Our chip-making customers keep losing product to traces in the clean dry air, nitrogen, argon and helium that reach their tools. I want an inline gas purifier that sits in the line just before the tool and takes out organics, acids, bases and particles. Oxygen and moisture are dealt with upstream. Reckon on 100 ppb of organics and 20 ppb of acids and bases together coming in. Going out, we want under 1 ppb of each, and no particles of 0.01 micron or larger. It should last a year, round the clock, at 25 standard litres a minute with short peaks of 100, and lose no more than 0.2 bar at 25.

The lines run at 6 to 8 bar and 10 to 40 °C. The unit hangs upright in the customers' clamps for 88.9 mm pipe, with gas coming in at the top and no power at that spot. Units stand side by side, so keep it under 100 mm wide, 360 mm long with whatever closes it for shipping, and 3.2 kg. Both line ends are standard 1/2-inch metal-gasket face-seal males: 7/8-14 UNF thread, 10.2 mm bore, 14.5 mm sealing circle. Fitters must be able to see and wipe our sealing faces before they connect. Helium leakage has to stay below 5 × 10⁻⁹ mbar·l/s. It travels by parcel, any way up, with knocks of 10 g, and must arrive clean and dry inside.

We'd make 2,000 a year, and I want the factory cost under €450. We're a mid-sized process equipment maker. We have sheet metal, presses, machining, welding, finishing and a clean assembly room, plus regular suppliers for castings, forgings, mouldings, springs and filter media.

# The design

## What a year of gas asks for

At 25 standard litres a minute, a year passes 25 × 525,600 = 13.1 million litres. At 100 ppb that carries 1.3 litres of organic vapour, or about 6 g at 100 g/mol. Acids and bases come to under 1 g. Carbon can hold this at room temperature, apart from the lightest organics, so the unit needs no heater for the rest.

The lines run at up to 8 bar. I design for 10 bar (1.0 MPa) to cover regulator drift, and for 5 to 50 °C. A clogged filter, or an outlet line vented suddenly, can put the whole 10 bar across one porous disc. The other large load is the face seal: making up a 1/2-inch metal gasket takes an estimated 16 to 30 kN.

## A body nobody opens

The clamp fixes the outside at 88.9 mm. The main choices are these:

| Question | Chosen | Alternative, and why it loses |
|---|---|---|
| Access to the media | All-welded, exchanged whole | Bolted lid: M6 holes with 2 mm of metal either side add about 21 mm, giving 110 mm against 100 allowed. It also adds a large seal |
| Body | Pipe with two flat caps | Deep-drawn cup: saves one weld, but needs draw tooling for only 2,000 a year and still needs a flat backing for the filter |
| Port on cap | Separate stub, welded in | Turned in one with the cap: 18 mm more of 88.9 mm bar, about 0.9 kg of extra stock per cap, mostly swarf |
| Sorbent | Two beds in series | One bed of impregnated carbon: the impregnation takes up pores that the organics need |
| Outlet filter | 80 mm disc on lands | 25.4 mm disc: about one ninth of the open area, so a much higher drop |

## Wall and caps under 10 bar

The shell's bore is 84.9 mm and its wall 2 mm. Hoop stress is 1.0 × 86.9 / (2 × 2) = 22 MPa. Leaving a 3 mm wall would add about 0.4 kg and use up nearly all the mass allowance.

Inside their thin rims, the caps are at least 7 mm thick. A plain disc of that thickness sees 1.24 × 1.0 × (42.45/7)² = 46 MPa. The port hole can at most double this to 91 MPa, against 102 MPa, which is 0.6 of the 170 MPa yield of annealed 316L. At 5 mm the same sum gives 179 MPa, which is past yield.

Each cap has a 1.2 mm rim and a 1.2 mm register, both of which melt into the corner weld. Inside, the 82 mm hub stands 1.45 mm clear of the shell, so there is no tight crevice.

## Two beds that must not shift

The bore area is 5,661 mm². The lower bed is 100 mm of plain carbon: 0.57 litre, 285 g. A year's organics load it to about 2%. The upper bed is 60.5 mm of impregnated carbon: 0.34 litre, 205 g. At 6 bar and the 100-litre peak, the empty-bed contact time of the two together is still over 3 s.

Three 316L fibre felts bound the beds. A knitted mesh pad, squeezed from 32 to 16 mm, spreads the incoming gas and presses on the carbon. Its mesh takes about 100 N to squeeze by a third, so an estimated 150 N by half. A 10 g knock on 490 g of carbon is 48 N, and the felts and pad, 115 g together, raise it to 59 N.

Settling of 3% (4.8 mm), 1 mm of filling error and the 0.5 mm weld lip can take 6.3 mm of the squeeze. The 9.7 mm left still push with about 150 × 9.7 / 16 = 91 N. A pad 24 mm high would keep 1.7 mm and push with only 20 N or so. As mesh can take a set, the pad is ordered to give at least 75 N at 22.3 mm high.

An expanding ring holds down the edge of the middle felt until the lower bed settles. It is coiled 3 mm over the bore and presses outward with an estimated 590 N. At a friction coefficient of 0.2 that holds 118 N, without a groove in the polished wall.

## Keeping the filter from breaking

Supported only at its rim, a 3 mm filter would see 1.24 × (38/3)² = 199 MPa. Sintered metal carries perhaps 30 to 50 MPa. A disc that stands alone at 30 MPa would be about 8 mm thick, with about twice the drop. So the end cap backs the filter with lands 3 mm wide between three ring channels 6 mm wide. The largest open span is then the 22 mm well, at about 17 MPa if its rim were whole. Four channels cut that rim and raise the stress, by how much is still to be worked out.

The inlet frit only stops coarse dirt, so it can be 25.4 mm across, which also saves money. Gas pushes it off its seat, so its rim weld carries it. It bends at up to 1.24 × (12.7/3)² = 22 MPa.

## A nut that slides out of the way

Each port has a captive female nut behind a gland head. The nut's 15.5 mm back bore passes neither the 18.8 mm head nor the 26 mm collar, so the port needs a joint between them. That is the butt weld from gland to stub. The nut slides back 21.3 mm, which leaves the bead 7.1 mm outside its mouth.

The nut bears on a ring from 16.1 to 18.8 mm, which is 74 mm². At 16 kN that is 216 MPa and at 30 kN 405 MPa. Annealed bar would yield, so gland, nut and plug are cut from strain-hardened bar of at least 515 MPa.

## Making 2,000 a year

| Piece | Material | Process and what it asks |
|---|---|---|
| Shell | 316L | Standard pipe, sawn, bored, honed; ends square for welding without filler |
| Inlet cap, end cap | 316L | Turned from sawn slugs with one outside profile; end cap also milled, with channels of one width |
| Port stub, gland | 316L | Turned from bar; equal walls at the butt weld |
| Nut | 316 | Turned from hexagon bar; silver in the thread against galling |
| Plug | 316L | Turned from hexagon bar |
| Gasket | Nickel 200 | Stamped from annealed strip; plain washer |
| Expanding ring | 301 spring steel | Flat wire coiled on edge, drilled for pliers |
| Frit, filter, felts, pad | 316L | Bought; plain discs |
| Beds | Activated carbon | Bought granules, 12 × 30 mesh |

The machined 316L pieces are electropolished.

## Closing it with the carbon inside

1. Weld each stub into its cap from the gas side, so the fit lies outside the gas.
2. Slide the nut onto the gland, then butt-weld gland to stub. Inspect and clean both welds.
3. Press in the frit and the filter, melt their lips down by laser, and bubble-test.
4. Weld the outlet end to the shell.
5. Add felt, lower bed, felt, ring, upper bed, felt and pad, vibrating each bed down.
6. Clamp the inlet end down on the pad and weld it. The free pad stands 3.7 mm out of the shell, so a split ring guides it in and comes off before the cap closes. The carbon is about 30 mm from this weld.
7. Activate with nitrogen at 150 °C, proof-test, leak-test, and plug under nitrogen.

## Check against the brief

| Target | Verdict |
|---|---|
| Under 100 mm wide, 88.9 mm clamp | Met: 88.9 mm |
| 360 mm long when closed | Met: 323.4 mm |
| 3.2 kg | Met: about 2.76 kg |
| Line fittings | Met: 7/8-14 UNF, 10.2 mm bore, 14.5 mm bead |
| Sealing faces visible | Met: bead 7.1 mm clear of the nut |
| Upright, inlet on top, no power | Met |
| 6 to 8 bar | To be tested: shell and caps have margin at 10 bar; corner weld and porous discs need proof |
| 10 to 40 °C | To be tested for the carbon; designed for 5 to 50 °C |
| Under 1 ppb out, one year, peaks of 100 | To be tested for acids, bases and organics from C6 up; not met for lighter organics, which the beds are not meant to hold |
| No particles from 0.01 micron | To be tested; filter rated at 0.003 micron |
| 0.2 bar drop at 25 | To be tested |
| Helium leakage | To be tested on every unit |
| Parcel knocks, clean and dry arrival | To be tested; once the carbon has settled, the pad should still push with 91 N against a knock of 59 N, but the expanding ring must change first (see below) |
| €450 | Not costed; served by pipe and bar stock, separate stubs and the small frit |

The brief names all organics, but no unheated bed of this size can hold the lightest, such as methane, for a year. Before release the line needs a heated purifier upstream, where there is power, for those lighter than C6, unless the buyer confirms that none come in.

Still to be worked out are which of these come in and how much, and from that the heated purifier's bed, size and temperature for each gas. It isn't in the model yet.

The trade-offs, and what stays open with them:
- The corner weld is thin and sees an estimated 75 MPa at 10 bar. Its fatigue life under pressure cycles has yet to be worked out.
- The nut's back wall sees an estimated 360 MPa at 30 kN, so the bar's strength must be certified.
- The discs rely on a strength that the supplier has yet to confirm. If it falls short, they must be thicker.
- The ring grips with 118 N and takes only about a fifth of the pad's 150 N, or 30 N, so it won't follow the lower bed down. Before release it must be made weak enough for the pad to move it, even after settling. A vibration test must then show that the middle felt still seals at its edge.
- The lands back the outlet filter one way only. Reversed flow, or a sudden vent on the inlet side, could break it: 10 bar backwards gives 1.24 × (40/3)² = 220 MPa. The line needs a check valve ahead of the inlet, not in the model yet, unless the buyer rules out both cases.
- The inlet cap's solid hub is heavier than pressure needs.

design.py (build123d, millimetres) builds the pieces and their assembly, and ends with product, the parts list, where each made piece names the folder of its shop programs. Its other words: bodies: what moves as one, the first standing still; joins: how the copies of a body hold; joints: a tree, each at 0 in the pose drawn; stops: copies that meet at the end of a range; order: each copy with the way it comes from, and how far; show: about six seconds of the product at work; stands: false if it is held, hung or bolted down; mounted: what a wall, door or bench holds; yearly: how many are made in a year; spec: the ratings, loads, sizes and flows of such a product; tolerances: datums, sizes and fits that matter, by piece.

FILE: design.py
from math import cos, radians, sqrt, tan

from build123d import *


# Body: honed 88.9 tube between two flat caps, for 10 bar; it works upright, flow downward
# A flow arrow is laser-marked on the back of the shell
BODY_D = 88.9
BODY_L = 208
WALL = 2
BODY_BORE = BODY_D - 2 * WALL
EDGE = 0.3

# Both caps, from the outer face inward
CAP_EDGE_R = 0.8
CAP_RIM = 1.2  # this lip melts into the corner weld, which is blended flush
CAP_WEB = 7
REGISTER_D, REGISTER_L = BODY_BORE - 0.1, 1.2  # centres the cap and melts into the weld's root
CAP_HOLE = 16
HUB_D, HUB_ROOT_R = 82, 0.8  # stands well clear of the shell: no crevice
SHELL_L = BODY_L - 2 * CAP_RIM

# Porous discs. Each bears the whole 10 bar: the inlet frit is small, and lands back the outlet filter
FRIT_D, FILTER_D, DISC_T = 25.4, 80, 3
DISC_PRESS = 0.08  # the seat is so much smaller, so that the seam is shut
LIP_H = 0.5  # the seat's edge as turned; it melts down flush onto the disc's rim as filler
SEAT_Z, WELL_D = 10, 22
CAP_H = SEAT_Z + DISC_T + LIP_H
CHANNELS, CHANNEL_W, LAND_W = 3, 6, 3  # rings under the filter, joined to the well by a cross
CHANNEL_RS = [(WELL_D - CHANNEL_W) / 2 + (k + 1) * (CHANNEL_W + LAND_W) for k in range(CHANNELS)]

# Beds between three felts; the squeezed pad spreads the gas, and takes up 1 of filling error and 5 of settling
FELT_T, GRAIN = 1.5, 1
PAD_D, PAD_FREE, PAD_H = 84, 32, 16
LOWER_BED = 100
UPPER_BED = BODY_L - 2 * CAP_H - 3 * FELT_T - PAD_H - LOWER_BED

# Expanding ring of flat spring wire, as fitted; it presses on the bore with 590 N in all
RING_D, RING_FREE_D = BODY_BORE + 0.1, BODY_BORE + 3
RING_T, RING_W, RING_ANGLE = 3, 5, 350
PLIER_D, PLIER_ANGLE = 2, 11

# Face seal 1/2 female, thread 7/8-14 UNF
THREAD_D, PITCH = 22.23, 1.814
BORE = 10.2
BEAD_D, BEAD_H, BEAD_R = 14.5, 0.4, 0.8
BEAD_HALF = sqrt(BEAD_R**2 - (BEAD_R - BEAD_H) ** 2)
MOUTH_TO_BEAD = 14.2  # a standard male holds by four turns
HEAD_D, NOSE_D, NOSE_L = 18.8, 19.4, 4.8
NUT_AF = 27
BACK_BORE = 15.5
GASKET_D, GASKET_BORE, GASKET_T = 19.8, 11.2, 0.8

# Port stub, from the cap's outer face outward
FOOT_D, FOOT_H = 23, 2
GROOVE_D, GROOVE_W = 21, 1.5
COLLAR_D, COLLAR_TOP = 26, 6.5
TUBE_D = 12.7  # weld end 12.7
STUB_TOP = 18  # butt weld to the gland; the orbital head grips tube and neck
STUB_SPIGOT_D = CAP_HOLE - 0.04  # welded at its end, on the gas side, so the fit lies outside the gas

# Gland, from its weld end
WELD_END_L = 2  # equal walls under the weld
NECK_D = 15.2
NECK_LEAD = (NECK_D - TUBE_D) / 2  # leads the loose nut up onto the neck
GLAND_L = 16
HEAD_L = 3.2  # bears the sealing load of 16 to 30 kN

# Nut, from its back face
NUT_WALL, NUT_ROOT_R = 3, 0.6  # bears the sealing load
NUT_L = NUT_WALL + HEAD_L + MOUTH_TO_BEAD
BOSS_D, BOSS_H = 26, 2.5
NUT_MINOR = 20.4  # centres the gasket
NUT_THREAD_L = 13  # ends 0.4 before the gasket
TEST_D = 2
TEST_Z = NUT_WALL + HEAD_L
NUT_CHAMFER = 30

# Plug, with the nose and thread of a face seal 1/2 male, from the tip of its bead
PLUG_AF, PLUG_HEX_H = 23.8, 6
PLUG_NECK_D, PLUG_NECK_L = 19.6, 3.5
RECESS_L = 2.5  # blind end of the bore
PLUG_THREAD_END = MOUTH_TO_BEAD - GASKET_T
PLUG_HEX_Z = PLUG_THREAD_END + PLUG_NECK_L
PLUG_L = PLUG_HEX_Z + PLUG_HEX_H
PLUG_CHAMFER = 15

# Places along a port, from the cap's outer face
BEAD_Z = STUB_TOP + GLAND_L
NUT_Z = BEAD_Z - HEAD_L - NUT_WALL
PLUG_Z = BEAD_Z + GASKET_T
PORT_L = PLUG_Z + PLUG_L
NUT_SLIDE = NUT_Z - COLLAR_TOP

# Heights in the product: outlet below, inlet above
OUTLET_Z = PORT_L
INLET_Z = OUTLET_Z + BODY_L
LOWER_BED_Z = OUTLET_Z + CAP_H + FELT_T
UPPER_BED_Z = LOWER_BED_Z + LOWER_BED + FELT_T
PAD_Z = UPPER_BED_Z + UPPER_BED + FELT_T

ON_BASE = (Align.CENTER, Align.CENTER, Align.MIN)


def corner_d(af):
    return af / cos(radians(30))


def rim(part, d, z):
    """The round edge of diameter d at height z."""
    circles = part.edges().filter_by(GeomType.CIRCLE)
    return [e for e in circles if abs(2 * e.radius - d) < 0.01 and abs(e.arc_center.Z - z) < 0.01]


def hexagon(af, z0, z1, angle):
    """Hexagon bar, its corners chamfered down to the flats at both ends."""
    flat, corner = af / 2 - 0.1, corner_d(af) / 2 + 0.1
    drop = (corner - flat) * tan(radians(angle))
    with BuildPart() as bar:
        with BuildSketch(Plane.XY.offset(z0)):
            RegularPolygon(af / 2, 6, major_radius=False)
        extrude(amount=z1 - z0)
        with BuildSketch(Plane.XZ):
            Polygon((0, z0), (flat, z0), (corner, z0 + drop), (corner, z1 - drop), (flat, z1), (0, z1), align=None)
        revolve(axis=Axis.Z, mode=Mode.INTERSECT)
    return bar.part


def bead(face_z, tip_z):
    """The round sealing bead of a face seal."""
    with BuildPart() as ring:
        with BuildSketch(Plane.XZ):
            with BuildLine():
                r = BEAD_D / 2
                arc = ThreePointArc((r - BEAD_HALF, face_z), (r, tip_z), (r + BEAD_HALF, face_z))
                Line(arc @ 1, arc @ 0)
            make_face()
        revolve(axis=Axis.Z)
    return ring.part


def make_shell():
    with BuildPart() as shell:
        with BuildSketch():
            Circle(BODY_D / 2)
            Circle(BODY_BORE / 2, mode=Mode.SUBTRACT)
        extrude(amount=SHELL_L)
    return shell.part


def turned_cap(disc_d):
    shoulder = CAP_RIM + REGISTER_L
    with BuildPart() as cap:
        Cylinder(BODY_D / 2, CAP_RIM, align=ON_BASE)
        Cylinder(REGISTER_D / 2, shoulder, align=ON_BASE)
        Cylinder(HUB_D / 2, CAP_H, align=ON_BASE)
        with Locations((0, 0, CAP_H)):  # port, well and disc seat
            CounterBoreHole(CAP_HOLE / 2, WELL_D / 2, CAP_H - CAP_WEB)
            Hole((disc_d - DISC_PRESS) / 2, CAP_H - SEAT_Z)
        fillet(rim(cap, BODY_D, 0), CAP_EDGE_R)
        fillet(rim(cap, HUB_D, shoulder), HUB_ROOT_R)
        chamfer(rim(cap, REGISTER_D, shoulder) + rim(cap, CAP_HOLE, 0), EDGE)
    return cap.part


def make_inlet_cap():
    return turned_cap(FRIT_D)


def make_end_cap():
    with BuildPart() as cap:
        add(turned_cap(FILTER_D))
        with BuildSketch(Plane.XY.offset(CAP_WEB)):  # gas channels
            for r in reversed(CHANNEL_RS):
                Circle(r + CHANNEL_W / 2)
                Circle(r - CHANNEL_W / 2, mode=Mode.SUBTRACT)
            for angle in (0, 90):
                Rectangle(2 * CHANNEL_RS[-1], CHANNEL_W, rotation=angle)
        extrude(amount=SEAT_Z - CAP_WEB, mode=Mode.SUBTRACT)
    return cap.part


def make_port_stub():
    collar_z = FOOT_H + GROOVE_W
    with BuildPart() as stub:
        for d, z0, z1 in [(STUB_SPIGOT_D, -CAP_WEB, 0), (FOOT_D, 0, FOOT_H), (GROOVE_D, FOOT_H, collar_z),
                          (COLLAR_D, collar_z, COLLAR_TOP), (TUBE_D, COLLAR_TOP, STUB_TOP)]:
            with Locations((0, 0, z0)):
                Cylinder(d / 2, z1 - z0, align=ON_BASE)
        Hole(BORE / 2)
        chamfer(rim(stub, COLLAR_D, COLLAR_TOP) + rim(stub, COLLAR_D, collar_z) + rim(stub, FOOT_D, 0), EDGE)
    return stub.part


def make_gland():
    head, face = GLAND_L - HEAD_L, GLAND_L - BEAD_H
    with BuildPart() as gland:
        with BuildSketch(Plane.XZ):  # weld end, neck and head
            Polygon((0, 0), (TUBE_D / 2, 0), (TUBE_D / 2, WELD_END_L), (NECK_D / 2, WELD_END_L + NECK_LEAD),
                    (NECK_D / 2, head), (HEAD_D / 2, head), (HEAD_D / 2, face), (0, face), align=None)
        revolve(axis=Axis.Z)
        add(bead(face, GLAND_L))
        Hole(BORE / 2)
        chamfer(rim(gland, HEAD_D, face), EDGE)
        fillet(rim(gland, NECK_D, head), EDGE)
    return gland.part


def make_nut():
    with BuildPart() as nut:
        add(hexagon(NUT_AF, BOSS_H, NUT_L, NUT_CHAMFER))
        Cylinder(BOSS_D / 2, BOSS_H, align=ON_BASE)
        with Locations((0, 0, NUT_L)):
            CounterBoreHole(BACK_BORE / 2, NUT_MINOR / 2, NUT_L - NUT_WALL)
            Hole(THREAD_D / 2, NUT_THREAD_L)
        chamfer(rim(nut, BOSS_D, 0) + rim(nut, BACK_BORE, 0) + rim(nut, BACK_BORE, NUT_WALL)
                + rim(nut, THREAD_D, NUT_L), EDGE)
        fillet(rim(nut, NUT_MINOR, NUT_WALL), NUT_ROOT_R)
        with BuildSketch(Plane.XZ):  # leak test hole, beside the gasket
            with Locations((0, TEST_Z)):
                Circle(TEST_D / 2)
        extrude(amount=NUT_AF, mode=Mode.SUBTRACT)
    return nut.part


def make_plug():
    lead, tail = (THREAD_D - NOSE_D) / 2, (THREAD_D - PLUG_NECK_D) / 2
    with BuildPart() as plug:
        with BuildSketch(Plane.XZ):  # nose, thread and neck
            Polygon((0, BEAD_H), (NOSE_D / 2, BEAD_H), (NOSE_D / 2, NOSE_L), (THREAD_D / 2, NOSE_L + lead),
                    (THREAD_D / 2, PLUG_THREAD_END - tail), (PLUG_NECK_D / 2, PLUG_THREAD_END),
                    (PLUG_NECK_D / 2, PLUG_HEX_Z), (0, PLUG_HEX_Z), align=None)
        revolve(axis=Axis.Z)
        chamfer(rim(plug, NOSE_D, BEAD_H), EDGE)
        add(bead(BEAD_H, 0))
        Cylinder(BORE / 2, RECESS_L, align=ON_BASE, mode=Mode.SUBTRACT)
        add(hexagon(PLUG_AF, PLUG_HEX_Z, PLUG_L, PLUG_CHAMFER))
    return plug.part


def make_gasket():
    with BuildPart() as gasket:
        Cylinder(GASKET_D / 2, GASKET_T, align=ON_BASE)
        Hole(GASKET_BORE / 2)
    return gasket.part


def make_expanding_ring():
    middle = (RING_D - RING_W) / 2
    with BuildPart() as ring:
        with BuildSketch(Plane.XZ.rotated((0, 0, 180 - RING_ANGLE / 2))):
            with Locations((middle, RING_T / 2)):
                Rectangle(RING_W, RING_T)
        revolve(axis=Axis.Z, revolution_arc=RING_ANGLE)
        with PolarLocations(middle, 2, -PLIER_ANGLE, 2 * PLIER_ANGLE, endpoint=True):
            Hole(PLIER_D / 2)
    return ring.part


def make_porous_disc(d):
    with BuildPart() as disc:
        Cylinder(d / 2, DISC_T, align=ON_BASE)
        chamfer(rim(disc, d, DISC_T), EDGE)  # leads into the seat; the welded edge is square
    return disc.part


def make_bed_pad():
    with BuildPart() as pad:
        Cylinder(PAD_D / 2, PAD_H, align=ON_BASE)
    return pad.part


def make_separator():
    with BuildPart() as felt:
        Cylinder(BODY_BORE / 2, FELT_T, align=ON_BASE)
    return felt.part


def make_downstream_bed():
    with BuildPart() as bed:
        Cylinder(BODY_BORE / 2, LOWER_BED, align=ON_BASE)
    return bed.part


def make_upstream_bed():
    with BuildPart() as bed:
        Cylinder((RING_D - GRAIN) / 2 - RING_W, RING_T, align=ON_BASE)  # the grains lie loose in the ring
        with Locations((0, 0, RING_T)):
            Cylinder(BODY_BORE / 2, UPPER_BED - RING_T, align=ON_BASE)
    return bed.part


if __name__ == "__main__":
    inlet, outlet = ends = [Location((0, 0, INLET_Z)), Location((0, 0, OUTLET_Z), (0, 180, 0))]
    stub, gland, nut = make_port_stub(), make_gland(), make_nut()
    gasket, plug, felt = make_gasket(), make_plug(), make_separator()
    assembly = Compound(children=[
        Location((0, 0, OUTLET_Z + CAP_RIM)) * make_shell(),  # Shell-1
        inlet * Rot(0, 180, 0) * make_inlet_cap(),  # Inlet cap-1
        outlet * Rot(0, 180, 0) * make_end_cap(),  # End cap-1
        *[end * stub for end in ends],  # Port stub
        *[end * Pos(0, 0, STUB_TOP) * gland for end in ends],  # Gland
        *[end * Pos(0, 0, NUT_Z) * nut for end in ends],  # Nut
        *[end * Pos(0, 0, BEAD_Z) * gasket for end in ends],  # Gasket
        *[end * Pos(0, 0, PLUG_Z) * plug for end in ends],  # Plug
        inlet * Pos(0, 0, -SEAT_Z - DISC_T) * make_porous_disc(FRIT_D),  # Inlet frit-1
        outlet * Pos(0, 0, -SEAT_Z - DISC_T) * make_porous_disc(FILTER_D),  # Outlet filter-1
        Location((0, 0, LOWER_BED_Z)) * make_downstream_bed(),  # Downstream bed-1
        *[Location((0, 0, z - FELT_T)) * felt for z in (LOWER_BED_Z, UPPER_BED_Z, PAD_Z)],  # Separator
        Location((0, 0, UPPER_BED_Z)) * make_expanding_ring(),  # Expanding ring-1
        Location((0, 0, UPPER_BED_Z)) * make_upstream_bed(),  # Upstream bed-1
        Location((0, 0, PAD_Z)) * make_bed_pad(),  # Bed pad-1
    ])

# Each port: copy number, name, height of the cap's face, outward way along z
PORTS = [(1, "inlet", INLET_Z, 1), (2, "outlet", OUTLET_Z, -1)]
CAPS = {1: "Inlet cap-1", 2: "End cap-1"}
DISCS = {1: "Inlet frit-1", 2: "Outlet filter-1"}
PLUG_OUT = 9 * 360  # out of the nut
GASKET_OUT = PLUG_OUT / 360 * PITCH
PLUG_AWAY = PLUG_OUT + round(NUT_SLIDE / PITCH) * 360  # as far off the bead with the nut slid back


def port_joints(n, name, z, way):
    line = {"at": [0, 0, z + way * BEAD_Z], "axis": [0, 0, way]}
    return [
        # The nut turns without end, and the tight plug holds it against the gland's head; one turn
        {"name": f"{name} nut", "type": "turn-slide", "on": "frame", "moves": f"{name} nut", **line,
         "range": {"slide": [-NUT_SLIDE, 0], "turn": [0, 360]}, "after": {f"{name} plug": PLUG_AWAY},
         "holds_by": [f"Plug-{n}", f"Nut-{n}"], "slack": True},  # unplugged, it hangs loose but captive on the stem
        # The thread lets go after about four turns and the plug is lifted away; one screw motion
        {"name": f"{name} plug", "type": "screw", "on": f"{name} nut", "moves": f"{name} plug", **line,
         "pitch": PITCH, "range": [0, PLUG_AWAY], "comes_out": True},
        {"name": f"{name} gasket", "type": "slide", "on": "frame", "moves": f"{name} gasket", **line,
         "range": [0, GASKET_OUT], "after": {f"{name} plug": PLUG_OUT}, "comes_out": True,
         "holds_by": [f"Gasket-{n}", f"Plug-{n}"]},
    ]


def end_groups(n, name, z, way):
    outside, inside = [0, 0, way], [0, 0, -way]
    return [
        {"group": f"{name} fitting", "steps": [
            {"put": [f"Gland-{n}"]},
            {"put": [f"Nut-{n}"], "from": inside, "travel": 35}]},
        {"group": f"{name} end", "steps": [
            {"put": [CAPS[n]]},
            {"put": [f"Port stub-{n}"], "from": outside, "travel": 15},
            {"put": [f"@{name} fitting"], "from": outside, "travel": 15},
            # Both port welds are inspected and cleaned before the disc shuts them in
            {"put": [DISCS[n]], "from": inside, "travel": 15}]},
    ]


def fit(d, z, size, **finish):
    return {"at": [d / 2, 0, z], "size": size, **finish}


def seal_face(z):
    """A sealing end face; its roughness holds over the bead too."""
    return {"at": [(BORE + BEAD_D) / 4, 0, z], "place": 0.05, "ra": 0.13}


product = {
    "name": "Inline point-of-use gas purifier",
    "yearly": 2000,
    "pieces": {
        "Shell": {"folder": "shell", "material": "stainless steel 316L", "finish": "satin stainless steel"},
        "Inlet cap": {"folder": "inlet_cap", "material": "stainless steel 316L", "finish": "satin stainless steel"},
        "End cap": {"folder": "end_cap", "material": "stainless steel 316L", "finish": "satin stainless steel"},
        "Port stub": {"folder": "port_stub", "material": "stainless steel 316L", "finish": "stainless steel"},
        # Gland, nut and plug need strain-hardened bar, yield 515 MPa or more
        "Gland": {"folder": "gland", "material": "stainless steel 316L", "finish": "polished stainless steel"},
        "Nut": {"folder": "nut", "material": "stainless steel 316", "finish": "stainless steel",
                "threads": [{"male": False, "d": THREAD_D, "pitch": PITCH,
                             "from": [0, 0, NUT_L], "to": [0, 0, NUT_L - NUT_THREAD_L]}]},
        "Plug": {"folder": "plug", "material": "stainless steel 316L", "finish": "stainless steel",
                 "threads": [{"male": True, "d": THREAD_D, "pitch": PITCH,
                              "from": [0, 0, NOSE_L], "to": [0, 0, PLUG_THREAD_END]}]},
        # The last 1/8 turn sinks each bead 0.09 into the annealed gasket; drawn finger-tight
        "Gasket": {"folder": "gasket", "material": "nickel alloy 200", "finish": "nickel"},
        "Expanding ring": {"folder": "expanding_ring", "material": "stainless spring steel 301", "finish": "stainless steel"},
        # Gas passes through the discs, the pad, the felts and the loose grains; drawn solid
        "Inlet frit": {"bought": "porous sintered 316L filter disc 25.4 x 3, rim sized to h7, 20 micron",
                       "material": "stainless steel 316L", "finish": "stainless steel", "grams": 8},
        "Outlet filter": {"bought": "porous sintered 316L filter disc 80 x 3, rim sized to h7, 0.003 micron",
                          "material": "stainless steel 316L", "finish": "stainless steel", "grams": 55},
        "Separator": {"bought": "porous 316L fibre felt filter disc 84.9 x 1.5",
                      "material": "stainless steel 316L felt", "finish": "stainless steel", "grams": 14},
        "Bed pad": {"bought": f"knitted 316L wire mesh filter pad {PAD_D} x {PAD_H} under 150 N, {PAD_FREE} high when free, "
                              "75 N or more at 22.3 high",
                    "material": "stainless steel 316L", "finish": "stainless steel", "grams": 73},
        # The beds take out acids, bases and organics from C6 up; oxygen and water are not their duty, as it also serves air
        "Upstream bed": {"bought": "impregnated carbon filter media, granules 12 x 30 mesh, 0.34 litre",
                         "material": "activated carbon granules", "finish": "dark grey", "grams": 205},
        "Downstream bed": {"bought": "activated carbon filter media, granules 12 x 30 mesh, 0.57 litre",
                           "material": "activated carbon granules", "finish": "black", "grams": 285},
    },
    "bodies": {"frame": ["Shell-1"],
               **{f"{name} {piece.lower()}": [f"{piece}-{n}"] for n, name, *_ in PORTS for piece in ("Nut", "Plug", "Gasket")}},
    # Welds are made without filler wire, under argon
    "joins": [
        *[[CAPS[n], "Shell-1", "weld"] for n in (1, 2)],  # TIG, through rim and register
        *[[f"Port stub-{n}", CAPS[n], "weld"] for n in (1, 2)],  # laser, 2 deep, from inside the well
        *[[f"Gland-{n}", f"Port stub-{n}", "weld"] for n in (1, 2)],  # orbital TIG butt weld, fully penetrated
        *[[DISCS[n], CAPS[n], "weld"] for n in (1, 2)],  # pressed home, lip melted down by laser, bubble-point tested
        ["Expanding ring-1", "Shell-1", "press"],  # sprung shut, it grips the bore all round like a spring pin
    ],
    "joints": [joint for port in PORTS for joint in port_joints(*port)],
    "stops": [{"joint": f"{name} nut.slide", "at": at, "between": [f"Nut-{n}", f"{piece}-{n}"]}
              for n, name, *_ in PORTS for at, piece in [(0, "Gland"), (-NUT_SLIDE, "Port stub")]],
    "order": [
        *[group for port in PORTS for group in end_groups(*port)],
        {"put": ["Shell-1"]},
        {"put": ["@outlet end"], "from": [0, 0, -1], "travel": 20},
        # Each bed is poured and vibrated down to its level, and pliers close the ring; put in whole
        *[{"put": [copy], "from": [0, 0, 1], "travel": BODY_L}
          for copy in ("Separator-1", "Downstream bed-1", "Separator-2", "Expanding ring-1", "Upstream bed-1",
                       "Separator-3", "Bed pad-1")],
        {"put": ["@inlet end"], "from": [0, 0, 1], "travel": 20},  # clamped down on the pad for welding
        # The beds are dried and activated with nitrogen at 150 C, and plugged under nitrogen
        *[{"put": [f"{piece}-{n}"], "from": [0, 0, way], "travel": 25}
          for n, _, _, way in PORTS for piece in ("Gasket", "Plug")],
    ],
    "show": [
        {"move": {"inlet plug": PLUG_OUT}, "seconds": 1.5},
        {"move": {"inlet plug": PLUG_AWAY, "inlet nut.slide": -NUT_SLIDE, "inlet gasket": 7}, "seconds": 1},
        {"move": {"inlet plug": PLUG_OUT, "inlet nut.slide": 0, "inlet gasket": 0}, "seconds": 1},
        {"move": {"outlet plug": PLUG_OUT, "outlet gasket": GASKET_OUT}, "seconds": 1.5},
        {"move": {"inlet plug": 0, "outlet plug": 0, "outlet gasket": 0}, "seconds": 1.5},
    ],
    "tolerances": {
        "Shell": {"general": "ISO 2768-mK", "features": [fit(BODY_BORE, SHELL_L / 2, "H9", ra=0.25)]},
        **{cap: {"general": "ISO 2768-fH", "features": [
            fit(REGISTER_D, CAP_RIM + 0.5, "h9"), fit(d - DISC_PRESS, SEAT_Z + 1, "H7"), fit(CAP_HOLE, CAP_WEB / 2, "H8")]}
           for cap, d in [("Inlet cap", FRIT_D), ("End cap", FILTER_D)]},
        "Port stub": {"general": "ISO 2768-fH", "features": [
            fit(STUB_SPIGOT_D, -CAP_WEB / 2, "h8"), fit(TUBE_D, STUB_TOP - 1, "h9"), fit(BORE, COLLAR_TOP, "H9", ra=0.38)]},
        "Gland": {"general": "ISO 2768-fH", "features": [
            fit(TUBE_D, 1, "h9"), fit(BORE, GLAND_L / 2, "H9", ra=0.38), seal_face(GLAND_L - BEAD_H)]},
        "Plug": {"general": "ISO 2768-fH", "features": [seal_face(BEAD_H)]},
        "Gasket": {"general": "ISO 2768-mK", "features": [seal_face(0), seal_face(GASKET_T)]},
        "Nut": {"general": "ISO 2768-fH", "features": [fit(BACK_BORE, NUT_WALL / 2, "H11")]},
    },
    "stands": False,
    "mounted": ["Shell-1"],  # in the installer's pipe clamp
    "spec": {
        "size": [BODY_D, BODY_D, BODY_L + 2 * PORT_L],
        "grams": 2760,
        "bar": 10,
        "range_c": [5, 50],
        "celsius": [5, 50],
        "bake_c": 150,
        "meets": ["clean dry air", "N2", "Ar", "He"],
        "wetted": ["Shell-1", *CAPS.values(), *DISCS.values(), "Expanding ring-1", "Bed pad-1",
                   "Upstream bed-1", "Downstream bed-1", *[f"Separator-{n}" for n in (1, 2, 3)],
                   *[f"{piece}-{n}" for piece in ("Port stub", "Gland", "Gasket", "Plug") for n in (1, 2)]],
        "mates": [*[[f"Gland-{n}", "face seal 1/2 female", [0, 0, z + way * BEAD_Z], [0, 0, way]]
                    for n, _, z, way in PORTS],
                  *[[f"Gasket-{n}", "face seal 1/2 gasket"] for n in (1, 2)]],
        "loads": [{"in": "Shell-1", "bar": 10}],
        # Through all the media, once the line's fittings replace the plugs; the bore is that of the ports
        "flows": [{"of": "nitrogen", "bar": 10, "bore": 10,
                   "in": [0, 0, INLET_Z + BEAD_Z - 2], "out": [0, 0, OUTLET_Z - BEAD_Z + 2]}],
    },
}
